**Kick-off: inspection robot for outdoor substations**

A state grid operator is tendering for a wheeled robot that patrols 500 kV switchyards. Its staff now walk these rounds to read gauges and look for hot joints. They want the rounds made day and night with nobody in the yard. We would build 100 a year.

What it must do:

- Carry a zoom camera and a thermal camera, about 0.55 kg together. They turn all round without an end stop, and tilt from 30° below level to 80° above. Rain on the zoom camera's window is cleared without a visit.
- Drive at 1 m/s on level paths and firm gravel. Climb 10° ramps, and stand on them with the power off.
- Pass a 700 mm gate and turn round within a 1.5 m circle. At most 900 mm long, 850 mm high and 65 kg, with 80 mm clear under the body.
- Run 8 hours at a mean draw of 100 W.
- Charge itself at the operator's existing docks (29.2 V, 6 A). Three sprung clips, each 8 mm wide, stand one above the other at 291 mm (minus), 303 mm (pilot) and 315 mm (plus) above the ground. They take contacts 3 mm thick, at least 60 mm behind the robot, and resist with up to 80 N. The pilot must mate last. The robot may stop 10 mm off centre.
- Work outdoors from −20 to +50 °C, to IP55.
- Have an emergency stop to ISO 13850. Stop when either end touches a person, and stop before an open trench in either direction.
- Have no cable outside that can snag.
- Let one person exchange the battery with hand tools, without opening the electronics.

We are a small-series sheet-metal and machining shop. At this volume there will be no injection moulds or press tools, and two fitters assemble each robot.

**Design reasoning**

**What the yard asks of the wheels**

I size everything at the 65 kg limit, which is 638 N. A 10° ramp pulls back with 638 × sin 10° = 111 N. Firm gravel adds perhaps 8 % of the weight, 51 N. On 300 mm tyres that makes 162 × 0.15 = 24 N m, or 12 N m a wheel if two wheels drive.

Four driven wheels would grip better, but they scrub in every turn. With friction of 0.7 and a wheelbase of 465 mm, the scrub moment is 0.7 × 638 × 0.233 = 104 N m. Over a 484 mm track that costs 16 N m at each wheel, and two more drive units add nearly 5 kg. Car-type steering fails on room: at 40° of lock the outer rear tyre alone runs on a radius of about 0.83 m, and the circle allows 0.75 m. So two large front wheels drive and steer, and two 180 mm casters follow. The robot turns about its axle, and its rear corner sweeps 643 mm.

Each drive is a 200 W servo of 0.64 N m with a 40:1 planetary gearbox, rated at 22 N m on the wheel. At 3,000 rpm the tyre runs at 1.18 m/s. A spring brake of 0.4 N m holds 16 N m at the wheel, and the ramp asks 8.3.

The wheel must not hang on the gearbox. A shock of three times its 230 N load, 48 mm out from the gearbox's face, would put about 120 MPa of reversing bending into the 14 mm shaft, before counting the keyway's notch. Instead the shaft only turns a hollow 25 mm axle in two 6005 bearings. Under that shock the outer bearing sees 690 × 35.5 / 15.5 = 1.6 kN. A 300 N shove sideways at the ground adds 300 × 150 / 15.5 = 2.9 kN, and the two stay within its static rating of about 6.5 kN.

**A tub between two plates**

Each drive unit reaches 172 mm inward from its side plate. Two of them end to end leave 44 mm in the middle, and that sets the chassis width of 400 mm. Eight hours at 100 W is 800 Wh. A lithium iron phosphate pack of 25.6 V and 40 Ah holds 1,024 Wh. It lies low behind the motors and slides in through a rear door with four screws, onto a blind-mate connector.

The chassis is 5052 sheet: a folded 3 mm tub between 6 mm side plates under a 6 mm deck. Laser, brake and welding need no tools of their own at 100 a year.

**Carrying the head through a plastic roof**

The shell is vacuum-formed ASA, 3 mm thick, with walls leaning 3° or more so that it leaves its former. A head standing on it would sag as the roof softens in the sun. So an aluminium spine carries the head, and eight bushes pass through the roof to two folded bridges on the deck. Each 10 mm neck stands in a 13 mm hole. ASA grows about 0.5 mm more than aluminium over 185 mm and 40 K, and the hole gives 1.5 mm. Rubber washers and foam seal the joints.

**Aiming without a brake**

One camera sits on each side of a central housing, so the pods nearly balance on the tilt shaft. If 4.6 kg of pods and shaft (an estimate) lie 20 mm off the axis, tilt needs 0.9 N m. A 25 m/s wind on one pod's face only gives about 0.7 N m in pan.

A plain belt reduction would let the head drift when power is cut, unless it had a brake. I use a NEMA 17 stepper, a 2:1 belt and a 50-tooth worm wheel on both axes, 100:1 in all. The worm's lead angle is 4.1°, so it holds by itself while friction stays above 0.07. Greased steel on bronze has about 0.1 at rest, but vibration can lower that, so holding is to be tested. At standstill the 0.42 N m motor gives some 17 N m at 40 % efficiency, and I rate the axis at 4 N m. Pan at 60°/s needs 1,000 rpm, where a stepper is much weaker, so that is for the bench.

Backlash would blur a long zoom. A ball plunger presses the worm's far bearing with about 22 N, which is 42 N at the mesh. The teeth stay closed up to 42 / tan 20° × 0.025 = 2.9 N m.

Endless pan needs a slip ring: a 22 mm capsule in the 23 mm bore of the fixed pan shaft. Tilt moves only ±90°, so the camera leads make one loose turn round the tilt shaft and run through its 11 mm bore into the pods. No cable of the head is outside. A small gear motor wipes the zoom camera's flush window.

**Meeting the dock**

A push rod of 100 N moves three copper blades 100 mm along a profile rail. Their tips reach 73 mm past the rear edge. The blades are 34 mm wide, so an 8 mm clip still lands fully when 13 mm off centre. The pilot blade stands 6 mm back and mates last. The nose is a sleeve that fills its port at every position, so the port needs no flap.

**Making a hundred**

Brackets, doors and panels are laser-cut and bent. Bearing housings and head plates are turned or milled from 6061, since they hold fits. The rims are sand-cast A356 with machined seats, and the tyres are cured on them. No piece needs an injection mould, but the tyres take a compression mould. The buyer must say whether the ban on press tools covers it; if so, bought tyres must replace them. Both pods are sawn from one extrusion, with pads where the hub and roof fittings screw on. Cowls, fenders, baffles, the nose and a guard under the tail are printed in PA12, as louvres and labyrinths would need complex moulds. Motors, gearboxes, bearings, worm wheels, caster wheels, cameras, battery and sensors are bought.

The fitters start from the coated chassis and add drives, wheels, battery, the guard under the tail and casters. The plug and the loaded electronics tray follow, then the bridges and the shell. Both head axes are run in on the bench before the spine goes on. Pods and head cover close last, once the leads are through.

**Stopping**

The stop button and both rubber safety edges act on a two-channel safety relay, which cuts all six drives and waits for a reset. The brakes give 32 / 0.15 = 213 N, or 3.3 m/s² at 65 kg, so the robot stops from 1.18 m/s in 0.21 m. Two sensors watch the ground 340 mm ahead of where the tyres touch it. Down a 10° ramp the stop would take 0.44 m, so the controller must hold it to 0.8 m/s there, which needs 0.20 m. On the level 0.13 m, or 0.11 s, is left for sensors, driver and brakes to act, and the tyres need friction of up to 0.46. Both are to be tested, and the speed lowered if they fall short.

**Against the brief**

- **Speed and ramps:** met, at 1.18 m/s and with 22 N m against 12. Only the front wheels drive, so a 10° climb needs tyre friction of about 0.28 on a hard ramp and 0.33 on gravel, where the casters drag.
- **Size:** met as drawn. It is 542 mm over the tyres, but a caster that swings outward passes them, and with both out it is about 603 mm. Length is about 785 mm with the casters trailing, and height 735 mm. The turning circle is 1.29 m. The rubber asked for under touch makes it about 640 mm wide and 803 mm long, with a circle of 1.42 m; steering through the 700 mm gate with 30 mm a side is to be tested. The drain valves clear the ground by 95 mm.
- **Mass:** to be weighed. My tally of the pieces comes to 57 kg, which the specification carries, and the rubber and scanner asked for under touch take up part of the 8 kg left.
- **Running time:** met on capacity. The mean draw, and the pack's capacity at −20 °C, are to be tested.
- **Docking:** met for reach (73 mm against 60), offset and pilot by calculation. The clips take up to 80 of the rod's 100 N, so the drag of rail and port gasket must be shown to stay under 20 N. The dock's 29.2 V suits the pack's eight cells at 3.65 V, and its 6 A the 10 A fuse.
- **Cameras:** the ranges are met, endless in pan and ±90° in tilt, and the wiper clears the part of the window that the lens looks through. Tower and antenna cover part of the rear view, so the robot turns instead.
- **Snagging:** met on head, shell and tail. Under the deck, short leads run behind both bumper bars. Hanging free, the rear one would dip about 6 mm below its bar, where scrub could catch it. So it runs 3 mm above the bar's lower edge, in a printed guard that ends level with the bar and clear of the battery's way. The front leads run bare, about 8 mm above their bar's lower edge; whether scrub can catch them is to be tested.
- **IP55 and −20 to +50 °C:** to be tested.
- **Emergency stop:** two channels and a monitored reset are there. The dark grey behind the red button must become yellow, and the button's middle should rise from 590 mm to at least 600; conformity with ISO 13850 is then to be tested.
- **Touch:** missed at full speed. The edges give 15 mm after they switch, enough from 0.15 m/s only, which takes 13 mm on the level. Down a 10° ramp it would take 17 mm, so there the controller must hold it to 0.12 m/s, which needs 12 mm. The robot is held to 0.15 m/s in reverse and near anything its scanner or ultrasonic sensor sees. The edges are 400 mm wide, so a leg in front of a tyre is not felt, nor one beside the tail as it swings in a turn, and a trailing caster reaches 2 mm past the rear edge and meets a leg first. The rubber must run all round, at least 18 mm (3 to switch and 15 to stop) outside tyres and casters wherever they swing; the charging plug must move back with it, and turns must be slow enough for the 15 mm. Ahead, a safety-rated outdoor scanner at leg height must bring the robot down to 0.15 m/s, or the ramp's 0.12, before it can touch anyone; its field, place and cost have to be worked out.
- **Trenches:** met forwards by calculation, with the ramp limit above and if response and grip prove enough; missed in reverse and in turns on the spot, as nothing watches the ground behind. Drop sensors at both rear corners must look past the casters, backward and sideways, and stop the wheels; how fast it may then turn has to be worked out.
- **Battery:** met, though the casters must trail before the pack comes out, and once clear of the door it must dip about 10 mm to pass under the rear bumper bar.

I accept two more compromises. Exchanging an electronic unit means lifting off spine and shell; only the fuses and the head's plug lie behind the front panel. The scanner's beam passes 9 mm over the level head, so the head tilts only at a standstill.

To the buyer: the model that follows doesn't yet have the changes named under emergency stop, touch and trenches. They hold up its release, as people could be hurt without them.

design.py (build123d, millimetres) builds the pieces and their assembly, and ends with product, the parts list, where each made piece names the folder of its shop programs. Its other words: bodies: what moves as one, the first standing still; joins: how the copies of a body hold; joints: a tree, each at 0 in the pose drawn; couples: gears, screws, belts and cables; rolls: how it runs on the floor; cables: drawn only; order: each copy with the way it comes from, and how far; show: about six seconds of the product at work; along: threaded on before the wire is fixed; bends: pressed aside as the other moves; yearly: how many are made in a year; spec: the ratings, loads, sizes and flows of such a product; drives: what moves each axis; tools: tool points with their payload; tolerances: datums, sizes and fits that matter, by piece. Part 1 of 6:

FILE: design.py
"""Substation inspection robot: two driven wheels, two casters, a twin-pod pan-tilt head.

It looks toward -y. The origin lies on the floor under the middle of the front axle.
"""
import math
from functools import cache

from build123d import *


SIDES = (-1, 1)
UP = (Align.CENTER, Align.CENTER, Align.MIN)
DOWN = (Align.CENTER, Align.CENTER, Align.MAX)
PITCH = {2: 0.4, 3: 0.5, 4: 0.7, 5: 0.8, 6: 1, 8: 1.25, 10: 1.5, 12: 1.75}
CLEAR = {2: 2.4, 3: 3.4, 4: 4.5, 5: 5.5, 6: 6.6, 10: 10.5, 12: 12.5}
RING_NUT = {25: (38, 7, 5)}  # DIN 981: outside, width, slot
CLINCH_HOLE = {4: 5.4, 5: 6.4}
WASHER = {3: (7, 3.2, 0.5), 5: (10, 5.3, 1), 6: (12, 6.4, 1.6), 12: (24, 13, 2.5)}  # ISO 7089
CORD, GROOVE = 1.5, (2, 1.2)  # of the small O-rings; their grooves' width and depth
LEAD_IN = 0.5  # chamfer at bores and shaft ends
EDGE_BREAK = 0.3  # cut edges that a hand meets are broken by this in the program, or the piece is tumbled
PLAY, CLOSE_PLAY = 0.04, 0.02  # slip fits, off the shaft; the close one where a fit centres a worm wheel
GRIP_N7, GRIP_K6 = 0.02, 0.01  # interference of a bearing's outer ring in aluminium, and of its inner ring on a turning shaft
THREAD_RELIEF = (3, 1.3)  # width, depth
COUNTERBORE, SUNK_D = {3: (6, 3.5), 4: (8, 4.5)}, 9
BLIND = {"hub cap": 7, "nose": 13, "lug": 10, "plate": 7, "end plate": 11, "cover": 9, "motor plate": 9, "pod": 10, "tie": 12}  # depths of blind threads


def grid(x, y):
    """The four corners of a pattern x by y about the origin."""
    return [(i * x / 2, j * y / 2) for i in SIDES for j in SIDES]


def circle_of(d, count, start=0):
    """Places evenly spaced on a circle of diameter d."""
    turns = [math.radians(start + 360 * k / count) for k in range(count)]
    return [(d / 2 * math.cos(a), d / 2 * math.sin(a)) for a in turns]


def shifted(spots, by):
    return [(x + by[0], y + by[1]) for x, y in spots]


# ---- Chassis
HALF_W, PLATE_T = 200, 6
DECK_Z, RAIL_Z = 254, 226
UNDER_Z = DECK_Z - PLATE_T
NOSE_Y, TAIL_Y = -145, 585
INNER_W = HALF_W - PLATE_T
TUB_T, TUB_BEND = 3, 4
TUB_FRONT, TUB_FLOOR = -105, 100
TUB_REAR = 300
CHIN_Z, CHIN_Y = 148, -55
TUB_LIP = 2  # the side plates stand this far beyond the tub
GUSSET = (110, 24)  # behind the tub, under the rail that carries a caster
HATCH_W, HATCH_FRONT, HATCH_REAR = 316, -42, 214  # opening in the deck
DECK_WINDOWS = [((0, -56), (180, 68)), ((-92, 264), (90, 52)), ((100, 264), (60, 52))]  # place, size; ahead of that opening and under the boards
SILL_W, SILL_D = 260, 8
EDGE_D, EDGE_H, EDGE_CARRIER_T, EDGE_WALL = 26, 18, 3, 2.5  # safety edges: the rubber switches after 3 and gives 15 more
EDGE_Z = (RAIL_Z + UNDER_Z) / 2
EDGE_SCREWS = [(x, -6) for x in (-180, -130, 130, 180)]  # in the carrier's flange, below the rubber
FLOOR_DRAINS, FLOOR_DRAIN_D = [(150, -40), (-150, 280)], 10
EDGE_LEAD_X, EDGE_LEAD_D = 100, 8
GLAND_D, GLAND_PITCH = 12, 1.5
REAR_GLAND = (-135, 512)  # beside the way that the battery comes out
GUARD = [(-125.5, 499), (-125.5, 538), (-91, 560), (-91, TAIL_Y), (-109, TAIL_Y), (-109, 574), (-144.5, 548), (-144.5, 505)]  # round the rear edge's lead, in plan
GUARD_SCREWS, GUARD_EAR, GUARD_WEEP = [(-152, 527), (-83, 567)], (13, 4), 6  # the ears' width and thickness
SONAR_Z, SONAR_D = 189, 30
BEZEL_D, BEZEL_H, BEZEL_FLOOR = 84, 6, 2
CHIN_SCREWS = [(-29, -14), (29, -14)]  # from the chin's upper edge
INERTIAL, INERTIAL_AT = (74, 30, 16), (0, -22)  # behind the chin
DROP_SENSOR, DROP_AT, DROP_DIP, DROP_TURN = (22, 12, 8), (172, -121), 45, 20  # behind the front bumper; each watches the ground 340 ahead of a tyre
DROP_FOOT, DROP_LEG, DROP_SEAT = 13.5, 17, 10  # of its bracket, from the bend
DROP_HOLES, DROP_SCREW_Y, DROP_GLAND_X = [(-6, 0), (6, 0)], -9, 147

# ---- Front wheels; z runs outward along the axle from the side plate's outer face
AXLE_Z, TRACK = 150, 484
TYRE_D, TYRE_W, TYRE_SHOULDER = 300, 58, 7
TREAD_BLOCKS, TREAD_GAP, TREAD_DEPTH, TREAD_RIB = 56, 5.5, 4.5, 2
RIM_D, RIM_WALL, WEB_T, DISH, RIM_FILLET = 248, 7, 6, 18, 6
WHEEL_MID = TRACK / 2 - HALF_W
WEB_OUT = WHEEL_MID + TYRE_W / 2 - DISH
WHEEL_BOLTS = circle_of(92, 6, 52)
PILOT_D, CAP_T, CAP_ROOM_D, CAP_ROOM = 66, 10.5, 40, 8.5
CAP_SCREWS = circle_of(54, 4, 45)
AXLE_BEARING = (25, 47, 12)  # 6005
AXLE_SEAL = (35, 47, 7)
AXLE_BEARING_Z, AXLE_SEAL_Z = (0.5, 16), 29.5
AXLE_FROM, AXLE_TO, COLLAR_D, AXLE_PITCH = -2.6, 60, 31, 1.5
SPACER_WALL, SPACER_PLAY = 2, 0.2  # of the spacers between inner rings
HUB_FROM, HUB_FLANGE_Z, HUB_TO, HUB_D = 29, 38, 52, 108
COLLAR_T, COLLAR_ROOM_D = 3, 32  # the hub is clamped on the axle's collar, which lies in a recess under the seal's track
COLLAR_TO = AXLE_BEARING_Z[1] + AXLE_BEARING[2] + COLLAR_T
HUB_KEY, HUB_KEY_Z = (6, 6, 18), 40.5  # DIN 6885 A
HUB_HOLES, HUB_HOLE_D = circle_of(86, len(WHEEL_BOLTS), 22), 16  # they lighten the flange behind the rim
HOUSING_D, HOUSING_FLANGE_D, HOUSING_FLANGE_T, HOUSING_SPIGOT_D = 58, 86, 10, 54
HOUSING_ORING, CAP_ORING = 78, 42  # bores
GEAR_FRAME, GEAR_PILOT_D, GEAR_PILOT_H = 60, 50, 3  # frame 60 servo flange
GEAR_SCREWS = circle_of(70, 4, 45)
GEAR_SHAFT_D, GEAR_SHAFT_L, GEAR_KEY_W = 14, 31, 5
GEARBOX_L, STATOR_L, BRAKE_L, ENCODER_L, DRIVE_RATIO = 72, 56, 26, 18, 40
KEY_DEPTH = {4: (2.5, 1.8), 5: (3, 2.3), 6: (3.5, 2.8)}  # DIN 6885: in the shaft, in the hub
CIRCLIP = {17: (16.2, 1, 2.3), 25: (23.9, 1.2, 3)}  # DIN 471: groove, thickness, width

# ---- Casters; x points from the swivel to the wheel
SWIVEL_X, SWIVEL_Y, TRAIL = 153, 465, 58
CASTER_TURNS = (215, 170)
CASTER_D, CASTER_W, CASTER_RIM_D, CASTER_AXLE_D = 180, 45, 136, 10
CASTER_GROOVE_D, CASTER_GROOVE_R = 156, 1.5  # in both side walls
FORK_T, FORK_GAP, FORK_TOP = 4, 52, 192
FORK_FROM, FORK_TO, FORK_EYE_R, FORK_SHOULDER = -26, 74, 16, 22
SWIVEL_BEARING, SWIVEL_BEARING_Z = (17, 35, 10), (200, 228)  # 6003
STEM_THREAD, STEM_THREAD_L, STEM_COLLAR_D, STEM_COLLAR_T = 12, 23, 32, 4
STEM_KEY_D, STEM_KEY_FLATS, STEM_KEY_L = 16, 13, 3.5  # keys the stem in the fork's crown
SWIVEL_D, SWIVEL_FLANGE_D, SWIVEL_FLANGE_T = 48, 78, 10
SWIVEL_SCREWS = circle_of(63, 4, 45)

# ---- Battery and electronics
THIN_T, STOUT_T = 2, 3  # trays, covers and brackets; each is bent at a radius of one thickness
BATTERY, BATTERY_Y = (236, 232, 116), 178  # it slides in from the rear, onto its connector
RUNNER_X, RUNNER_H, HORN = 70, 14, (12, 50)
BATTERY_Z, BATTERY_FRONT = TUB_FLOOR + TUB_T + RUNNER_H, BATTERY_Y - BATTERY[1] / 2
BAY_FROM, BAY_TO, BAY_PLAY, BAY_FRAME = 96, TUB_REAR - TUB_T - TUB_BEND, 2, 28
WEAR_STRIP, WEAR_T = (20, 10), 3  # clipped on each runner; WEAR_T of its height lies under the pack
BAY_PAD, BAY_PAD_X, BAY_PAD_ZS = (10, 170, 3), 106, (125, 221)  # two press the pack down with 240 N, and two each side centre it; it draws out with 130 N
CONNECTOR, CONNECTOR_Z, CONNECTOR_FLANGE, CONNECTOR_PLATE_H = (44, 24, 28), 138, (76, 30, 4), 62
CONNECTOR_SCREWS, CONNECTOR_PINS = [(-32, 0), (32, 0)], {"plus": (10, 0, 8), "minus": (-10, 0, 8), "bus a": (0, 7, 2), "bus b": (0, -7, 2)}  # place, diameter
DOOR_Z, DOORWAY, DOOR, DOOR_SCREWS = 176, (244, 122), (292, 138), grid(276, 92)
DOOR_PAD, DOOR_PADS = (40, 40, 12), [(-90, 0), (90, 0)]
MOUNT_D, MOUNT_H = 15, 15
TRAY, TRAY_Y, TRAY_Z = (300, 316, 14), 80, DECK_Z + MOUNT_H
TRAY_MOUNTS = [(x, y) for x in (-120, 120) for y in (-53, 227)]
TRAY_SLOT, TRAY_SLOT_AT = (100, 58), (18, 9)
UNIT_FOOT = (12, 12, 2)
TRAY_UNITS = {  # size, place, screws in its feet; the fuses and the head's socket lie right behind the service opening
    "Servo driver": ((100, 140, 36), (-92, 36), grid(70, 150)),
    "Computer": ((160, 100, 52), (-52, 170), grid(170, 70)),
    "Ethernet switch": ((70, 90, 26), (108, 165), [(0, -50), (0, 50)]),
    "Amplifier": ((26, 60, 20), (56, 165), [(0, -35), (0, 35)]),
    "Contactor": ((44, 44, 52), (112, -12), [(0, -27), (0, 27)]),
    "Converter": ((70, 50, 24), (105, 65), [(0, -30), (0, 30)]),
    "Fuse holder": ((60, 26, 24), (44, -60), [(-35, 0), (35, 0)]),
    "Fuse block": ((60, 26, 24), (-44, -60), [(-35, 0), (35, 0)]),
    "Safety relay": ((70, 60, 30), (10, 80), [(-40, 0), (40, 0)]),
    "Head socket": ((80, 16, 20), (14, -35), [(-45, 0), (45, 0)]),
}
FUSES = {"Fuse holder": [(0, 0)], "Fuse block": [(0, -6), (0, 6)]}
SOCKET = (12, 10, 6)
SOCKETS = {  # on the units' lids
    "Servo driver": {"left motor": (37, -56), "right motor": (37, -38), "left encoder": (37, -20), "right encoder": (37, -2),
                     "minus": (37, 18), "plus": (37, 36), "bus": (37, 56),
                     "left drop": (23, -56), "right drop": (23, -38), "channel b": (23, -10), "channel a": (23, 8), "release": (23, 27), "logic": (23, 56)},
    "Computer": {"supply": (-62, -40), "bus": (-37, -40), "serial": (-12, -40), "audio": (13, -40), "inertial": (38, -40), "network": (63, -40)},
    "Ethernet switch": {"computer": (-20, -32), "thermal": (0, -32), "camera": (20, -32), "scanner": (-18, 5), "radio": (18, 5), "supply": (0, 32)},
    "Contactor": {"out": (-12, -8), "in": (12, -8), "coil": (12, 14), "mirror": (-12, 14)},
    "Amplifier": {"line": (0, -22), "speaker": (0, 0), "supply": (0, 22)},
    "Converter": {"out": (-22, -15), "release": (-22, 15), "in": (22, 15)},
    "Fuse holder": {"in": (-22, 0), "out": (22, 0)},
    "Fuse block": {"pack": (22, -6), "charge": (-22, -6), "switched": (22, 6), "board": (-22, 6)},
    "Safety relay": {"feed": (-28, 20), "run": (-14, 20), "channel a": (0, 20), "stop": (14, 20), "reset": (28, 20),
                     "channel b": (-28, -20), "rear edge": (-14, -20), "front edge": (0, -20), "supply": (14, -20), "mirror": (28, -20)},
    "Head socket": {"supply": (-32, 0), "head": (-16, 0), "bus": (0, 0), "thermal": (16, 0), "camera": (32, 0)},
    "Radio": {"supply": (-22, -15), "network": (22, -15), "antenna": (0, 15)},
}
BOARD_T, BOARD_HOLE, STANDOFF_H = 1.6, 3.2, 6
POWER_BOARD, POWER_BOARD_AT, POWER_BOARD_HOLES = (120, 130), (-92, 315), grid(110, 120)
CONTROLLER, CONTROLLER_AT, CONTROLLER_HOLES = (90, 70), (100, 292), grid(80, 60)
POWER_PLUGS = {"battery": (-29.5, -57), "blades": (-2, -57), "socket": (24, -57), "computer": (-52, -46), "converter": (-52, -28), "feed": (-52, -7), "run": (-52, 20),
               "coil": (-52, 41), "channel a": (-40, 57), "torque off": (-27, 57), "driver": (-13, 57), "amplifier": (19, 57),
               "head": (18, 19), "fan": (32, 57), "scanner": (52, 36), "radio": (52, 20), "switch": (52, 4), "controller": (52, -22)}
CONTROLLER_PLUGS = {"supply": (-38, -12.5), "rod": (-38, 9), "serial": (-22, -28), "sonar": (0, -28), "head": (38, 0), "home": (-20, 28), "battery": (20, 28)}
RADIO, RADIO_AT, RADIO_SCREWS = (70, 60, 26), (100, 385), [(-42, 0), (42, 0)]
BRIDGE_T, BRIDGE_BEND, BRIDGE_W, BRIDGE_FOOT_X, BRIDGE_L = 3, 4, 320, 190, 140
BRIDGE_SCREWS = grid(360, 100)
BRIDGE_WINDOW, CABLE_HOLE_D = (90, 90), 44
TRIM_T, TRIM_LIP = 1.5, 3  # edge trim where cables pass a sheet
PAN_Y, REAR_BRIDGE_Y = 88, 362
BRIDGE_YS = (PAN_Y, REAR_BRIDGE_Y)
BUSHES = grid(168, 96)
PILOT_PIN, PILOT_FLANGE, PILOT_HOLE_D, PILOT_SLOT = (6, 25), (7.5, 1), 6.2, 2  # two weld pins set the spine on the bridges: one in a hole, one in a slot
PILOT_SPOTS = [(40, -23), (40, -58)]  # on the front and on the rear bridge
PILOT_PINS = [(x, y + bridge) for (x, y), bridge in zip(PILOT_SPOTS, BRIDGE_YS)]
ANTENNA_HOLES, ANTENNA_THREAD = grid(226, 100), 16

# ---- Charging plug
PLUG_STROKE, PLUG_Z = 100, 276
RAIL_FROM, RAIL_TO, RAIL_W, RAIL_H = 392, 534, 12, 8  # miniature profile rail 12
RAIL_HOLES = [(0, 413 + 25 * k) for k in range(5)]
RAIL_SCREWS = RAIL_HOLES[1:]  # the first lies under the carriage
CARRIAGE_Y, CARRIAGE_H, CARRIAGE_SCREWS = 411, 13, grid(20, 15)
CARRIER_W, CARRIER_H, CARRIER_FROM, CARRIER_TO = 44, 18, -18, 117  # from the carriage's middle
CLEVIS_W, CLEVIS_END, ROD_D, CARRIER_COUNTERBORE = 10, 3, 9, 5
ROD_PIN_Y = 248
SEAT_FROM, SEAT_TO, SEAT_H, SEAT_SLOT = -7, 19, 29, 14  # from the pin
SEAT_SCREWS = [(-14, 12), (14, 12)]
NOSE_H, NOSE_FROM, NOSE_TO, NOSE_ROOM, NOSE_R = 54, -6, 151, 130, 3  # along the carrier; it is hollow as far as NOSE_ROOM, and 10 of it stay inside the shell
NOSE_SCREWS, NOSE_SCREW_Y = [(-12, CARRIER_H / 2), (12, CARRIER_H / 2)], 131
BLADE, BLADE_TAIL, BLADE_PLAY = (34, 34, 3), (8, 18), 0.4  # wide, so that the dock's 8 mm clips meet them 13 off centre
BLADE_ROOTS = [(139, 24), (133, 36), (139, 48)]  # minus, pilot, plus; the pilot mates last and parts first
SWITCH, SWITCH_PITCH, SWITCH_LEVER = (20, 10, 6.5), 9.5, 10.5
HOME_X, HOME_Y, HOME_PRESS = 14, 378, 0.8  # the home switch's bracket; slots let it be set
HOME_BRACKET, HOME_SCREWS, HOME_SLOT = (29, 20, 32), [(13, 0), (23, 0)], 4

# ---- Shell; heights from its lower edge
SHELL_Z, SHELL_H, SHELL_T, SHELL_R = 258, 142, 3, 8
SHELL_HALF_W, SHELL_FRONT, SHELL_REAR = 198, -120, 544
SIDE_DRAFT, FRONT_SLOPE, REAR_SLOPE = 3, 27.5, 22
FACET_X, FACET_SWEEP = 100, 22
SHOULDER_H, TOP_HALF_W = 124, 171
SHELL_TOP = SHELL_Z + SHELL_H
VENT_YS, VENT_H = [108 + 39 * k for k in range(5)], 94
VENT_W, VENT_TALL, VENT_LEAN, VENT_R = 17, 32, 19, 4
FENDER_Y, FENDER_H, FENDER_L, FENDER_REACH, FENDER_ROOT, FENDER_TIP = 44, 59, 172, 54, 16, 4
FENDER_SCREWS = [(x, 0) for x in (-66, 0, 66)]
COWL_Y, COWL_H, COWL = 350, 66, (76, 84, 12)
FAN, FAN_HOLE_D, FAN_SCREWS = (60, 60, 15), 56, grid(50, 50)  # 60 mm fan frame
LOUVRE, LOUVRE_PITCH, LOUVRES, COWL_COUNTERBORE = (38, 4.5), 7, 8, (7.5, 6)
BAFFLE_L, BAFFLE_DEEP, BAFFLE_TOP, BAFFLE_FALL = 222, 26, 26, 12  # its top from the vents' middle; its floor's fall in degrees
BAFFLE_WALL, BAFFLE_RIM, BAFFLE_WAY, BAFFLE_SLOT, BAFFLE_WEEP = 1.6, 4, 7, 6, (8, 4)
GAUZE, FILTER_T, FAN_FILTER_D = (220, 14, 0.3), 5, 61
FAN_BAFFLE, FAN_PLAY, FAN_POST_D = (68, 66, 28), 0.6, 9
LUG_YS, LUG_SCREW_H, LUG_SLOT, LUG, LUG_STEP, LUG_BOLT = (185, 505), 12, 2, (26, 24, 12), (5, 7), 19  # they hold the shell's rim down
TAPPING_D, TAPPING_PILOT = 3.5, 2.8
PANEL_W, PANEL_FROM, PANEL_TO, PANEL_T, PANEL_GAP = 198, 2, 178, 3, 2  # along the slope
PANEL_SCREW_X, PANEL_SCREW_YS = 84, (22, 168)
SERVICE, SERVICE_Y, INSERT_D = (160, 108), 88, 7  # opening behind the panel
PLUG_PORT, PORT_R, PORT_Y, PORT_LAP = (48, 64), 5, 39.5, 6.5  # along the rear slope
FOAM_T, FOAM_W, SHELL_FOAM_T = 3, 9, 6
BUSH_D, BUSH_NECK_D, BUSH_HOLE_D = 18, 10, 13
SEAT_T, SEAT_ROOM = 2.5, 3  # the formed roof's thickness strays, so it is spot-faced to this under bushes and mast
SEAL_T, SEAL_GAP = 1.5, 1.2  # the rubber washers on those seats, free and squeezed
NECK_L = SEAT_T + SEAL_GAP
SPINE_W, SPINE_TOP, SPINE_SIDE, SPINE_FRONT, SPINE_REAR, SPINE_TAB = 196, 418, 15, -35, 450, 20
SPINE_GASKET, SPINE_GASKET_Y = (118, 398, 20), 243
TOWER_W, TOWER_L, TOWER_Y = 116, 120, 380
TOWER_H = 210  # the scanner's beam, 66 higher, passes 9 over the head, which is held level on the move
STOP_AT, MAIN_SWITCH_AT, CHARGE_AT = (0, 172), (-22, 70), (26, 70)  # on the tower's back
BUTTONS_AT = {"reset": (-24, 124), "release": (24, 124)}
BUTTON_D, CHARGE_D = 22, 16
SCANNER_SCREWS, SCANNER_LEAD_D = grid(44, 44), 16
ANTENNA_AT = (ANTENNA_HOLES[0][0], REAR_BRIDGE_Y + ANTENNA_HOLES[0][1])
MAST_D, MAST_TOP, DISC_D, WHIP_TOP = 22, 668, 90, 735
MAST_FOOT_D = 25

# ---- Head
BASE_W, BASE_T, PLINTH, PLINTH_R, BASE_H, WELL_D, WELL_FLOOR = 146, 9, (120, 110), 8, 26, 76, 6
BASE_SCREWS, SPINE_HOLE_D = grid(130, 130), 62
BASE_ORING, BASE_CORD, BASE_GROOVE, DRAIN_D, DRAIN_Z = 66, 3, (4, 2.3), 4, 5.5
FLOOR_Z, FLOOR_T, CASE_W, CASE_L, CASE_TOP, CASE_R = 456, 10, 130, 144, 604, 10
FLOOR_TOP, END_T = FLOOR_Z + FLOOR_T, 10
FLOOR_W = CASE_W - 2 * END_T
TILT_Z = 555
PAN_BEARING, PAN_SEAL = (35, 55, 10), (40, 55, 7)  # 6907
PAN_FOOT_Z, PAN_SEAL_Z, PAN_BEARING_Z = SPINE_TOP + WELL_FLOOR, 432, (440, 456)
PAN_FLANGE_D, PAN_FLANGE_T, PAN_SPIGOT_D, PAN_BORE = 60, 6, 30, 23
PAN_SHAFT_SCREWS = circle_of(49, 4, 0)
PAN_THREAD, PAN_THREAD_PITCH, PAN_THREAD_Z = 33, 1.5, (495, 503.5)
PAN_SPRING, PAN_LAND_D = (54.5, 48, 1.3, 0.7, 4), 49  # outside, bore, working height, thickness, waves; under the upper bearing's outer ring, which floats
PAN_HUB_D, PAN_HUB_SPIGOT_D, SKIRT_D, SKIRT_T = 68, 66, 116, 10
PAN_HUB_SCREWS = circle_of(84, 4, 45)
PAN_RING_D, RING_T, PAN_RING_L, PAN_NUT_T = 50, 6, 9, 7
SLIP_RING_D, SLIP_RING_L, SLIP_FLANGE_T, SLIP_ROTOR_D, SLIP_FLATS = 22, 26, 2.5, 8, 6
SLIP_RING_SCREWS = circle_of(42, 3, 0)
READER = (20, 8, 10)
READER_PITCH, READER_GAP, READER_SLOT = 12, 1, 1
BRACKET_W, BRACKET_FOOT, BRACKET_TOP = 26, -53, 47
BRACKET_SCREWS = [(-46, -7), (-46, 7)]
END_SCREW_YS, END_DOWEL_YS, DOWEL_D, DOWEL_SLOT = (-56, 56), (-36, 36), 4, 1
TIE_D, TIE_Z = 12, 592  # two bars tie the end plates above the tilt axis
COVER_SCREW_XS = (-29, 29)
REBATE_W, REBATE_DEPTH, GASKET_W = 3.4, 4, 5
COVER_PLAY, COVER_TOP_PLAY = 0.5, 0.3  # beside and above the end plates, for the cover's bends and both coats
COVER_LAND = 20  # the end plates centre the cover's legs up to this height
TILT_BEARING, TILT_SEAL, BOSS_D, BOSS_H = (20, 37, 9), (28, 40, 5), 46, 7  # 6904
WAVE_WASHER = (36.6, 30, 2, 0.4, 3)  # sizes as for PAN_SPRING; behind the right bearing, which floats
TILT_HALF_L, TILT_MID_D, TILT_BORE = 90, 25, 11
DIMPLE_D, DIMPLE_DRAW = 5.5, 0.5  # cones for the pod hubs' set screws; they lie this much further in than the screws, which so draw each hub in with 3 kN
SEAT_PLAY = 0.02  # of bearing rings that slide into place
TILT_RING_D, TILT_RING_L, TILT_WINDOW, TILT_WINDOW_AT = 40, 8, (24, 10), 8
TILT_RANGE, STOP_R, STOP_ANGLE, STOP_PIN_AT, BUFFER_D = 90, 26, 111, 42, 10
STOP_PIN_D, STOP_PIN_L, STOP_PIN_DEPTH, BOND_PLAY, BUFFER_BORE = 6, 24, 6.5, 0.02, 5
POD_KEY_AT, GROMMET_WALL, GROMMET_SPAN = 80.5, 1.2, (4.8, 13.5)
BREATHER_AT, TEST_PORT_AT = (-8, -63), (57, -77)  # on the left end plate
HEAD_BOARD, HEAD_BOARD_AT, HEAD_BOARD_HOLES = (124, 48), (0, -60), grid(114, 38)
HEAD_PLUGS = {"pan motor": (-45, 18), "microphone": (-31, 18), "pointer": (-22.5, 18), "thermal": (-11, 18), "camera": (7, 18), "probe": (21.3, 18),
              "tilt encoder": (31.5, 18), "tilt motor": (45, 18), "pan encoder": (44, -17), "slip ring": (20, -17)}
MIC_AT, MIC_THREAD = (-42, 37), 12

# ---- Worm drives of pan and tilt; x along the worm, y away from the wheel, z up from the plate
MODULE, WHEEL_TEETH, WORM_PITCH_D, BACKLASH = 1, 50, 14, 0.02
THROAT_D, WHEEL_D = 26, 53  # the wheels are hobbed to the worm's form, for line contact; their flanks are drawn as arcs
WORM_Y, WORM_Z = (MODULE * WHEEL_TEETH + WORM_PITCH_D) / 2, 17
LEAD_ANGLE = math.degrees(math.atan(MODULE / WORM_PITCH_D))
WHEEL_FACE, WHEEL_H, PAN_WHEEL_HUB_D, TILT_WHEEL_HUB_D = 10, 22, 44, 30
WHEEL_KEY = (4, 4, 16)  # DIN 6885 A
WORM_L, WORM_NECK_D, WORM_JOURNAL_D = 26, 10.5, 8
NEAR_BEARING, NEAR_X, FAR_BEARING, FAR_X = (WORM_JOURNAL_D, 22, 7), -29.7, (WORM_JOURNAL_D, 19, 6), 21  # 608 at the pulley, 698 at the other end
FAR_FLOAT, PLUNGER_PRESS = (-0.4, 0.3), 0.75  # a plunger pushes the far bearing toward the wheel, and closes the backlash; it also backs off over the wheel's run-out
BALL_PLUNGER_D = 8  # thread, M
BALL_PLUNGER_L = 16  # body length, without the nose
BALL_PLUNGER_NOSE = 4.5  # ball diameter
BALL_PLUNGER_S = 1.5  # stroke; the nose stands out as far
BALL_PLUNGER_SLOT = 1.2  # screwdriver slot's width; 0 with a hexagon socket
BALL_PLUNGER_HEX = 0  # hexagon socket across flats; 0 with a slot
BALL_PLUNGER_DEEP = 1.5  # depth of the slot or socket
WORM_SHIM = (21.8, 16, 0.3)  # DIN 988; its thickness is chosen to take up the end play
BLOCK_L, BLOCK_FROM, BLOCK_TO, BLOCK_H, BLOCK_WINDOW, BLOCK_LIP_D = 60, 18, 56, 31, (42, 26), 15
BLOCK_SCREWS = [(-12, 50), (12, 50)]
BLOCK_PIN_L, BLOCK_PIN_DEPTH = 12, 6
BLOCK_PINS = [(s * 13, BLOCK_FROM + BLOCK_WINDOW[1] - DOWEL_D / 2) for s in SIDES]  # the window's back stops on them, and sets the centre distance
PLATE_SCREWS = [(49.5, 7), (49.5, 23)]
MOTOR_PLATE_T, MOTOR_Y, MOTOR_SLIDE = 4, 49.5, (-4, 1)  # slid in, the motor gives 7 of slack, and the belt passes the pulleys' flanges
NEMA_W, NEMA_L, NEMA_PILOT_D, NEMA_SHAFT_D, NEMA_SHAFT_L = 42.3, 40, 22, 5, 18  # NEMA 17
NEMA_SCREWS = grid(31, 31)
MOTOR_SCREWS = NEMA_SCREWS[1:]  # the first would lie under the belt
BELT_PITCH, BELT_W, BELT_CENTRES, PULLEY_TEETH = 2, 6, 48.6, (40, 20)  # GT2, 158 long
MOTOR_Z = WORM_Z + math.sqrt(BELT_CENTRES**2 - (MOTOR_Y - WORM_Y) ** 2)
PULLEY_X, PULLEY_HUB_L, PULLEY_L, FLAT_DEPTH = -35, 5, 14, 0.5  # the pan belt comes out through the 6 between pulleys and end plate

# ---- Pods; x across, y along and z up from the tilt axis at the pod's middle
POD_X, POD_W, POD_H, POD_L, POD_WALL, POD_R = 136, 104, 116, 192, 3, 5
POD_PAD_W, POD_SIDE_PAD, POD_TOP_PAD, POD_CORNER = 60, 6, 5, 12
POD_SCREWS = grid(90, 102)
FACE_T, FACE_CHAMFER, BACK_T, POD_GASKET_T, POD_GASKET_GAP = 10, 1, 6, 1, 0.8
FACE_Y = POD_L / 2 + POD_GASKET_GAP
POD_HUB_D, POD_HUB_T, POD_SPIGOT_D, POD_SPIGOT_L = 52, 10, 28, 7
POD_ORING_SEAT = 2.1  # a chamfer that takes the O-ring on the spigot
POD_HUB_SCREWS = circle_of(40, 4, 45)
FITTING_Y, FITTING_SCREW_X, FITTING_FOOT, PROBE_THREAD = 62, 24, (60, 30, 4), 8
POD_BREATHER_Z = 11
THERMAL_WINDOW_D, CAMERA_WINDOW_D, WINDOW_T, WINDOW_LAP = 54, 60, 3, 5
THERMAL_AT, CAMERA_AT = (0, -10), (5, -10)
FINDER_AT, POINTER_AT, LIGHTS_AT = (-35, 23), (36, 25), shifted([(-21, 48), (21, 48)], CAMERA_AT)
LIGHT_D, LIGHT_THREAD, LIGHT_HEAD_T, POINTER_THREAD = 19, 16, 2, 8
SHELF_Z, SHELF_W, SHELF_L, SHELF_DROP = -38, 44, 77, 16
SHELF_SCREWS, CAMERA_SCREW_YS = [(-15, -48), (15, -48)], (25, 60)
WIPER_AT, WIPER_PARK, WIPER_SWEEP, WIPER_L, WIPER_T, WIPER_GAP = (-27, -32), 10, 105, 76, 6, 4
WIPER_HUB_D, WIPER_TIP_W, WIPER_SHAFT_D, WIPER_NOSE_D = 12, 6, 4, 8
WIPER_SCREWS, WIPER_BLADE = [(0, -11), (0, 11)], (56, 6.5, 1)
WIPER_SLOT_Y, WIPER_SLOT_DEPTH = 42, 2
LAMP_D, LAMP_Z, LAMP_FROM, LAMP_TO, LAMP_NIPPLE = 38, 44, -31, 79, 7
HOOD, HOOD_SLOT = (34, 30, 72), (10, 44)
HOOD_WEEP = (8, 3)  # at its foot, front and rear; the sealant leaves them open


# ======== Sketches and cutters that many pieces share
def frame(origin, z_dir, x_dir=None):
    return Plane(origin=origin, x_dir=x_dir, z_dir=z_dir).location


def lean(degrees):
    return math.tan(math.radians(degrees))


def half_section(*corners):
    """Half the section of a turned piece about z: corners (r, z) or (r, z, chamfer)."""
    with BuildSketch() as half:
        Polygon(*[c[:2] for c in corners], align=None)
        for r, z, size in (c for c in corners if len(c) == 3):
            chamfer(half.vertices().sort_by_distance((r, z, 0))[0], size)
    return Plane.XZ * half.sketch


def bent_strip(corners, t, radius):
    """Section of a bent sheet: one face runs through corners, the metal lies to its left."""
    line = [Vector(c) for c in corners]
    ways = [(b - a).normalized() for a, b in zip(line, line[1:])]
    lefts = [Vector(-w.Y, w.X) for w in ways]
    mitres = [lefts[0], *[(a + b) / (1 + a.dot(b)) for a, b in zip(lefts, lefts[1:])], lefts[-1]]
    other = [p + m * t for p, m in zip(line, mitres)]
    with BuildSketch() as strip:
        Polygon(*[(p.X, p.Y) for p in line + other[::-1]], align=None)
        for k in range(1, len(line) - 1):
            inner, outer = (other[k], line[k]) if ways[k - 1].cross(ways[k]).Z > 0 else (line[k], other[k])
            fillet(strip.vertices().sort_by_distance(inner)[0], radius)
            fillet(strip.vertices().sort_by_distance(outer)[0], radius + t)
    return strip.sketch


def channel(width, height, t=THIN_T, radius=THIN_T):
    """Section of a U that stands on y = 0, or hangs from it if height is negative."""
    way = math.copysign(width / 2, height)
    return bent_strip([(-way, height), (-way, 0), (way, 0), (way, height)], t, radius)


def drill_depth(d, depth):
    """Full-diameter depth of the core hole under a blind thread."""
    return depth + 1.5 * PITCH[d] + 0.1


@cache
def tapped(d, depth):
    """A blind tapped hole down from z = 0, with the core drill's run-out."""
    core, deep = (d - PITCH[d]) / 2, drill_depth(d, depth)
    with BuildPart() as hole:
        revolve(half_section((0, 0), (0, -deep - core * lean(20)), (core, -deep), (core, -depth), (d / 2, -depth), (d / 2, 0)), Axis.Z)
    return hole.part


def keyseat(key):
    """The seat of a parallel key, along x, down from z = 0."""
    with BuildPart() as slot:
        with BuildSketch():
            SlotOverall(key[2], key[0])
        extrude(amount=-KEY_DEPTH[key[0]][0])
    return slot.part


def keyway(bore, width):
    """Section of the keyway in a hub, toward +x."""
    with BuildSketch() as way:
        Rectangle(bore / 2 + KEY_DEPTH[width][1], width, align=(Align.MIN, Align.CENTER))
    return way.sketch


def ring_groove(bore, groove=GROOVE):
    """The groove of an O-ring in a face, up from z = 0."""
    with BuildPart() as ring:
        Cylinder(bore / 2 + groove[0], groove[1], align=UP)
        Hole(bore / 2)
    return ring.part


def thin_pan(size):
    """A tray with four flanges and open corners."""
    x, y, high = size
    with BuildPart() as pan:
        extrude(Plane.XZ * channel(x, high), amount=y / 2 - 3 * THIN_T, both=True)
        extrude(Plane.YZ * channel(y, high), amount=x / 2 - 3 * THIN_T, both=True)
    return pan.part


# ======== Frames of the sub-assemblies
DRIVES = [frame((s * HALF_W, 0, AXLE_Z), (s, 0, 0), (0, s, 0)) for s in SIDES]
SWIVELS = [Pos(s * SWIVEL_X, SWIVEL_Y) for s in SIDES]
FORKS = [at * Rot(0, 0, turn) for at, turn in zip(SWIVELS, CASTER_TURNS)]
CASTERS = [at * frame((TRAIL, 0, CASTER_D / 2), (0, 1, 0), (1, 0, 0)) for at in FORKS]
ENDS = [frame((0, NOSE_Y, EDGE_Z), (0, -1, 0), (1, 0, 0)), frame((0, TAIL_Y, EDGE_Z), (0, 1, 0), (-1, 0, 0))]
TUB = Pos(0, 0, TUB_FLOOR)
TUB_FACE = frame((0, TUB_FRONT, 0), (0, -1, 0), (1, 0, 0))
TUB_BACK = frame((0, TUB_REAR, DOOR_Z), (0, 1, 0), (-1, 0, 0))
CONNECTOR_SEAT = frame((0, BATTERY_FRONT - HORN[0], CONNECTOR_Z), (0, 1, 0), (-1, 0, 0))
CHIN = frame((0, TUB_FRONT, CHIN_Z), (0, TUB_FLOOR - CHIN_Z, TUB_FRONT - CHIN_Y), (1, 0, 0))
DECK = Pos(0, 0, DECK_Z)
DROP_BRACKETS = [Pos(s * DROP_AT[0], DROP_AT[1], UNDER_Z) * Rot(0, 0, s * DROP_TURN) for s in SIDES]
DROP_FACE = Rot(90 + DROP_DIP, 0, 0) * Pos(0, -DROP_SEAT, THIN_T)  # where the sensor stands on its bracket; z is its beam
DROP_GLANDS = [(s * DROP_GLAND_X, EDGE_Z) for s in SIDES]
HOME = DECK * Pos(HOME_X, HOME_Y)
CARRIER = Pos(0, CARRIAGE_Y, DECK_Z + CARRIAGE_H)
SHELL = Pos(0, 0, SHELL_Z)
SLOPE = Pos(0, SHELL_FRONT) * Rot(90 - FRONT_SLOPE, 0, 0)  # the shell's front face
FRONT = SHELL * SLOPE
BACK_SLOPE = Pos(0, SHELL_REAR) * Rot(0, 0, 180) * Rot(90 - REAR_SLOPE, 0, 0)
REAR = SHELL * BACK_SLOPE
SPINE = Pos(0, 0, SPINE_TOP)
TOWER = Pos(0, TOWER_Y, SPINE_TOP)
TOWER_BACK = frame((0, TOWER_L / 2, 0), (0, 1, 0), (-1, 0, 0))
HEAD = Pos(0, PAN_Y)
END_PLATES = [HEAD * frame((s * FLOOR_W / 2, 0, TILT_Z), (s, 0, 0), (0, s, 0)) for s in SIDES]
WORM_DRIVES = [HEAD * Pos(0, 0, FLOOR_TOP), HEAD * frame((-FLOOR_W / 2, 0, TILT_Z), (1, 0, 0), (0, 0, 1))]
TILT_SHAFT = HEAD * frame((0, 0, TILT_Z), (1, 0, 0), (0, 1, 0))
PODS = [HEAD * Pos(s * POD_X, 0, TILT_Z) for s in SIDES]
POD_BODIES = [PODS[0] * Rot(0, 0, 180), PODS[1]]
POD_HUBS = [HEAD * frame((s * (POD_X - POD_W / 2), 0, TILT_Z), (-s, 0, 0), (0, 0, 1)) for s in SIDES]
FACES = [at * frame((0, -FACE_Y, 0), (0, -1, 0), (1, 0, 0)) for at in PODS]
BACKS = [at * frame((0, FACE_Y, 0), (0, 1, 0), (-1, 0, 0)) for at in PODS]
FLIP = Rot(180, 0, 0)


def flank(s, y, high):
    """A frame on the shell's side wall: z outward, y up the wall."""
    return SHELL * frame((s * (SHELL_HALF_W - high * lean(SIDE_DRAFT)), y, high), (s, 0, lean(SIDE_DRAFT)), (0, s, 0))


LUG_WALLS = [flank(s, y, LUG_SCREW_H) for s in SIDES for y in LUG_YS]
LUG_X = SHELL_HALF_W - LUG_SCREW_H * lean(SIDE_DRAFT) - SHELL_T / math.cos(math.radians(SIDE_DRAFT))  # the shell's inner face
LUGS = [frame((s * LUG_X, y, DECK_Z), (0, -s, 0), (s, 0, 0)) * Pos(0, 0, -LUG[2] / 2) for s in SIDES for y in LUG_YS]
LUG_BOLTS = [(s * (LUG_X - LUG_BOLT), y) for s in SIDES for y in LUG_YS]

# ======== Chassis
DROP_SCREWS = shifted(DROP_HOLES, (0, DROP_SCREW_Y))
DECK_TAPS = {
    3: [*RAIL_SCREWS, *shifted(HOME_SCREWS, (HOME_X, HOME_Y)), *shifted(POWER_BOARD_HOLES, POWER_BOARD_AT), *shifted(CONTROLLER_HOLES, CONTROLLER_AT),
        *[tuple((at * Pos(spot)).position)[:2] for at in DROP_BRACKETS for spot in DROP_SCREWS]],
    4: [*TRAY_MOUNTS, *shifted(SEAT_SCREWS, (0, ROD_PIN_Y)), *shifted(RADIO_SCREWS, RADIO_AT), *GUARD_SCREWS],
    5: [*[p for y in BRIDGE_YS for p in shifted(BRIDGE_SCREWS, (0, y))], *LUG_BOLTS],
    GLAND_D: [REAR_GLAND],
}


def make_deck():
    with BuildPart() as deck:
        with BuildSketch():
            with Locations((0, (NOSE_Y + TAIL_Y) / 2)):
                RectangleRounded(2 * HALF_W, TAIL_Y - NOSE_Y, 2)
            with Locations((0, (HATCH_FRONT + HATCH_REAR) / 2)):
                RectangleRounded(HATCH_W, HATCH_REAR - HATCH_FRONT, 6, mode=Mode.SUBTRACT)
            for at, size in DECK_WINDOWS:
                with Locations(at):
                    RectangleRounded(*size, 6, mode=Mode.SUBTRACT)
            with Locations(*[p for s in SIDES for p in shifted(SWIVEL_SCREWS, (s * SWIVEL_X, SWIVEL_Y))]):
                Circle(CLEAR[6] / 2, mode=Mode.SUBTRACT)
            for d, spots in DECK_TAPS.items():
                with Locations(*spots):
                    Circle(d / 2, mode=Mode.SUBTRACT)
        extrude(amount=PLATE_T)
    return deck.part


def make_side_plate():
    front, rear, low = TUB_FRONT - TUB_LIP, TUB_REAR + TUB_LIP, TUB_FLOOR - TUB_LIP
    outline = [(NOSE_Y, UNDER_Z), (NOSE_Y, RAIL_Z), (front, RAIL_Z), (front, CHIN_Z - TUB_LIP / 2), (CHIN_Y - TUB_LIP / 2, low),
               (rear, low), (rear, RAIL_Z - GUSSET[1]), (rear + GUSSET[0], RAIL_Z), (TAIL_Y, RAIL_Z), (TAIL_Y, UNDER_Z)]
    with BuildPart() as plate:
        with BuildSketch() as flat:
            Polygon(*shifted(outline, (0, -AXLE_Z)), align=None)
            fillet(flat.vertices().filter_by_position(Axis.X, front, rear), 6)
            Circle(HOUSING_SPIGOT_D / 2 + 0.2, mode=Mode.SUBTRACT)
            with Locations(*GEAR_SCREWS):
                Circle(CLEAR[5] / 2, mode=Mode.SUBTRACT)
        extrude(amount=PLATE_T)
    return plate.part


def make_tub():
    top, chin = UNDER_Z - TUB_FLOOR, CHIN_Z - TUB_FLOOR
    section = bent_strip([(TUB_FRONT, top), (TUB_FRONT, chin), (CHIN_Y, 0), (TUB_REAR, 0), (TUB_REAR, top)], TUB_T, TUB_BEND)
    with BuildPart() as tub:
        extrude(Plane.YZ * section, amount=INNER_W, both=True)
        for face, spots, d in ((TUB_FACE, [(0, SONAR_Z)], SONAR_D + 0.5), (TUB_FACE, [(EDGE_LEAD_X, EDGE_Z), *DROP_GLANDS], CLEAR[GLAND_D]), (CHIN, CHIN_SCREWS, CLEAR[4]),
                               (TUB_BACK, DOOR_SCREWS, INSERT_D), (TUB * Pos(0, 0, TUB_T), FLOOR_DRAINS, FLOOR_DRAIN_D)):
            with Locations(TUB.inverse() * face), Locations(*spots):
                Hole(d / 2, TUB_T + 1)
        with BuildSketch(Plane(TUB.inverse() * TUB_BACK)):
            RectangleRounded(*DOORWAY, 4)
        extrude(amount=-TUB_T, mode=Mode.SUBTRACT)
    return tub.part


def make_bumper_bar():
    with BuildPart() as bar:
        with BuildSketch():
            Rectangle(2 * INNER_W, UNDER_Z - RAIL_Z)
            with Locations(*EDGE_SCREWS):
                Circle(4 / 2, mode=Mode.SUBTRACT)
            with Locations(*[(s * EDGE_LEAD_X, 0) for s in SIDES]):
                Circle(EDGE_LEAD_D / 2, mode=Mode.SUBTRACT)
        extrude(amount=PLATE_T)
    return bar.part


def make_sill():
    """The lip on the deck that shields the shell's front edge."""
    back = (SILL_W / 2 - FACET_X) * lean(FACET_SWEEP)
    inner = [(-SILL_W / 2, back), (-FACET_X, 0), (FACET_X, 0), (SILL_W / 2, back)]
    with BuildPart() as sill:
        with BuildSketch() as flat:
            Polygon(*shifted(inner, (0, -SILL_D)), *inner[::-1], align=None)
            fillet(flat.vertices(), 2)
        extrude(amount=PLATE_T)
    return sill.part


def make_sonar_bezel():
    bore, rim = SONAR_D / 2 + 0.25, BEZEL_D / 2
    with BuildPart() as bezel:
        revolve(half_section((bore, 0), (rim, 0), (rim, BEZEL_H, LEAD_IN), (rim - 3, BEZEL_H), (bore + 4, BEZEL_FLOOR), (bore, BEZEL_FLOOR)), Axis.Z)
    return bezel.part


def make_drop_sensor_bracket():
    """The origin lies on the deck's underside, at the bend."""
    dip = math.radians(DROP_DIP)
    section = bent_strip([(DROP_LEG * math.sin(dip), -DROP_LEG * math.cos(dip)), (0, 0), (-DROP_FOOT, 0)], THIN_T, THIN_T)
    with BuildPart() as bracket:
        extrude(Plane.YZ * section, amount=DROP_SENSOR[0] / 2, both=True)
        for face, spots in ((Pos(), DROP_SCREWS), (DROP_FACE, DROP_HOLES)):
            with Locations(face), Locations(*spots):
                Hole(CLEAR[3] / 2, THIN_T + 1)
    return bracket.part


def make_lead_guard():
    """It hides the rear edge's lead from scrub, as low as the bumper bar, and is open toward it. The origin lies on the deck's underside, over the front axle's middle."""
    with BuildPart() as guard:
        with BuildSketch() as outline:
            Polygon(*GUARD, align=None)
            fillet(outline.vertices(), 3)
        extrude(amount=RAIL_Z - UNDER_Z)
        with BuildSketch():
            for s, (x, y) in zip(SIDES, GUARD_SCREWS):
                with Locations((x - 6 * s, y)):
                    SlotCenterToCenter(12, GUARD_EAR[0])
        extrude(amount=-GUARD_EAR[1])
        extrude(offset(outline.sketch, -THIN_T, mode=Mode.PRIVATE), amount=UNDER_Z - RAIL_Z - THIN_T, both=True, mode=Mode.SUBTRACT)
        split(bisect_by=Plane((0, TAIL_Y - PLATE_T - 2, 0), z_dir=(0, 1, 0)), keep=Keep.BOTTOM)
        for spots, d in ((GUARD_SCREWS, CLEAR[4]), ([REAR_GLAND], GUARD_WEEP)):
            with Locations(*spots):
                Hole(d / 2)
    return guard.part


# ======== Front drives
def make_axle_housing():
    seat, (inner, outer) = (AXLE_BEARING[1] - GRIP_N7) / 2, AXLE_BEARING_Z
    start, end, pilot_top = 0.3 - PLATE_T, AXLE_SEAL_Z + AXLE_SEAL[2], GEAR_PILOT_H - PLATE_T + 0.5
    with BuildPart() as housing:
        revolve(half_section(
            (GEAR_PILOT_D / 2, start, LEAD_IN), (HOUSING_SPIGOT_D / 2, start, LEAD_IN), (HOUSING_SPIGOT_D / 2, 0),
            (HOUSING_FLANGE_D / 2, 0, LEAD_IN), (HOUSING_FLANGE_D / 2, HOUSING_FLANGE_T, LEAD_IN), (HOUSING_D / 2, HOUSING_FLANGE_T),
            (HOUSING_D / 2, end, LEAD_IN), (seat, end, LEAD_IN), (seat, outer), (seat - 2.5, outer), (seat - 2.5, inner + AXLE_BEARING[2]),
            (seat, inner + AXLE_BEARING[2]), (seat, pilot_top, LEAD_IN), (GEAR_PILOT_D / 2, pilot_top)), Axis.Z)
        add(ring_groove(HOUSING_ORING), mode=Mode.SUBTRACT)
        with Locations(*GEAR_SCREWS):
            Hole(CLEAR[5] / 2)
    return housing.part


AXLE_GROOVE = AXLE_BEARING_Z[0] - CIRCLIP[25][1] - 0.1
AXLE_KEY = frame((-AXLE_BEARING[0] / 2, 0, HUB_KEY_Z), (-1, 0, 0), (0, 0, 1))


def make_axle():
    r, bore, collar = (AXLE_BEARING[0] + GRIP_K6) / 2, GEAR_SHAFT_D / 2, COLLAR_TO - COLLAR_T
    slip, groove, wide = (AXLE_BEARING[0] - PLAY) / 2, CIRCLIP[25][0] / 2, CIRCLIP[25][1] + 0.1
    with BuildPart() as axle:
        revolve(half_section(
            (bore, AXLE_FROM, LEAD_IN), (r, AXLE_FROM, LEAD_IN), (r, collar), (COLLAR_D / 2, collar), (COLLAR_D / 2, COLLAR_TO),
            (slip, COLLAR_TO), (slip, AXLE_TO, 1), (bore, AXLE_TO, LEAD_IN)), Axis.Z)
        for root, z, width in ((groove, AXLE_GROOVE, wide), (r - THREAD_RELIEF[1], HUB_TO - THREAD_RELIEF[0], THREAD_RELIEF[0])):  # circlip's groove, thread's relief
            revolve(half_section((root, z), (r + 1, z), (r + 1, z + width), (root, z + width)), Axis.Z, mode=Mode.SUBTRACT)
        extrude(keyway(GEAR_SHAFT_D, GEAR_KEY_W), amount=AXLE_TO, both=True, mode=Mode.SUBTRACT)
        with Locations(AXLE_KEY):
            add(keyseat(HUB_KEY), mode=Mode.SUBTRACT)
    return axle.part


def ring_spacer(size, places):
    """Between the inner rings of two bearings, so that the force of pressing a shaft in passes the balls by."""
    with BuildPart() as spacer:
        Cylinder(size[0] / 2 + SPACER_WALL, places[1] - places[0] - size[2], align=UP)
        Hole((size[0] + SPACER_PLAY) / 2)
    return spacer.part


def make_axle_spacer():
    return ring_spacer(AXLE_BEARING, AXLE_BEARING_Z)

def make_hub():
    bore, boss, pilot, face = AXLE_BEARING[0] / 2, AXLE_SEAL[0] / 2, (PILOT_D - PLAY) / 2, WEB_OUT - WEB_T
    with BuildPart() as hub:
        revolve(half_section(
            (bore, COLLAR_TO, LEAD_IN), (COLLAR_ROOM_D / 2, COLLAR_TO), (COLLAR_ROOM_D / 2, HUB_FROM),
            (boss, HUB_FROM, LEAD_IN), (boss, HUB_FLANGE_Z), (HUB_D / 2, HUB_FLANGE_Z, LEAD_IN),
            (HUB_D / 2, face, LEAD_IN), (pilot, face), (pilot, HUB_TO, LEAD_IN), (bore, HUB_TO, LEAD_IN)), Axis.Z)
        extrude(keyway(AXLE_BEARING[0], HUB_KEY[0]), amount=HUB_TO, both=True, mode=Mode.SUBTRACT)
        with Locations(*WHEEL_BOLTS):
            Hole(6 / 2)
        with Locations(*HUB_HOLES):
            Hole(HUB_HOLE_D / 2)
        with Locations((0, 0, HUB_TO)), Locations(*CAP_SCREWS):
            add(tapped(4, BLIND["hub cap"]), mode=Mode.SUBTRACT)
        with Locations((0, 0, HUB_TO - GROOVE[1])):
            add(ring_groove(CAP_ORING), mode=Mode.SUBTRACT)
    return hub.part


def make_hub_cap():
    rim = PILOT_D / 2 - 0.2
    with BuildPart() as cap:
        revolve(half_section((0, CAP_ROOM), (CAP_ROOM_D / 2, CAP_ROOM), (CAP_ROOM_D / 2, 0), (rim, 0), (rim, CAP_T, LEAD_IN), (0, CAP_T)), Axis.Z)
        with Locations((0, 0, CAP_T)), Locations(*CAP_SCREWS):
            CounterSinkHole(CLEAR[4] / 2, SUNK_D / 2, counter_sink_angle=90)
    return cap.part


WEB = (TYRE_W / 2 - DISH - WEB_T, TYRE_W / 2 - DISH)  # from the wheel's middle plane


@cache
def make_rim():
    half, out, lip, root = TYRE_W / 2, RIM_D / 2, RIM_D / 2 - RIM_WALL, RIM_D / 2 - RIM_WALL - 1
    with BuildPart() as rim:
        revolve(half_section(
            (PILOT_D / 2, WEB[0], LEAD_IN), (root, WEB[0]), (lip, -half, 1), (out, -half), (out, half), (lip, half, 1),
            (root, WEB[1]), (PILOT_D / 2, WEB[1], LEAD_IN)), Axis.Z)
        fillet([e for e in rim.edges().filter_by(GeomType.CIRCLE) if math.isclose(e.radius, root)], RIM_FILLET)
        with Locations(*WHEEL_BOLTS):
            Hole(CLEAR[6] / 2)
    return rim.part


@cache
def make_tyre():
    half = TYRE_W / 2
    with BuildPart() as tyre:
        with BuildSketch(Plane.XZ) as section:
            with Locations((RIM_D / 2, 0)):
                Rectangle((TYRE_D - RIM_D) / 2, TYRE_W, align=(Align.MIN, Align.CENTER))
            fillet(section.vertices().group_by(Axis.X)[-1], TYRE_SHOULDER)
        revolve(axis=Axis.Z)
        for s in SIDES:  # two rows of blocks, half a pitch apart
            with Locations((0, 0, s * (half + TREAD_RIB) / 2)), PolarLocations(TYRE_D / 2, TREAD_BLOCKS, 90 * (1 + s) / TREAD_BLOCKS):
                Box(2 * TREAD_DEPTH, TREAD_GAP, half, mode=Mode.SUBTRACT)
    return tyre.part


# ======== Casters
def make_fork_crown():
    """The origin lies on the swivel axis, on the upper face."""
    with BuildPart() as crown:
        with BuildSketch() as keyed:
            Circle(STEM_KEY_D / 2 + 0.15)
            Rectangle(2 * STEM_KEY_D, STEM_KEY_FLATS + 0.3, mode=Mode.INTERSECT)
        with BuildSketch() as flat:
            with Locations(((FORK_FROM + FORK_TO) / 2, 0)):
                RectangleRounded(FORK_TO - FORK_FROM, FORK_GAP + 2 * FORK_T, 2)
            add(keyed.sketch, mode=Mode.SUBTRACT)
        extrude(flat.sketch, amount=-FORK_T)
    return crown.part


def make_fork_cheek():
    """The origin lies on the wheel's axle."""
    top = FORK_TOP - FORK_T - CASTER_D / 2
    with BuildPart() as cheek:
        with BuildSketch():
            with BuildLine():
                eye = CenterArc((0, 0), FORK_EYE_R, 215, 145)
                Polyline(eye @ 1, (FORK_TO - TRAIL, top), (FORK_FROM - TRAIL, top), (FORK_FROM - TRAIL, top - FORK_SHOULDER), eye @ 0)
            make_face()
            Circle(CLEAR[CASTER_AXLE_D] / 2, mode=Mode.SUBTRACT)
        extrude(amount=FORK_T)
    return cheek.part


STEM_SEAT = SWIVEL_BEARING_Z[0] - FORK_TOP
STEM_GROOVE = SWIVEL_BEARING_Z[1] + SWIVEL_BEARING[2] - FORK_TOP
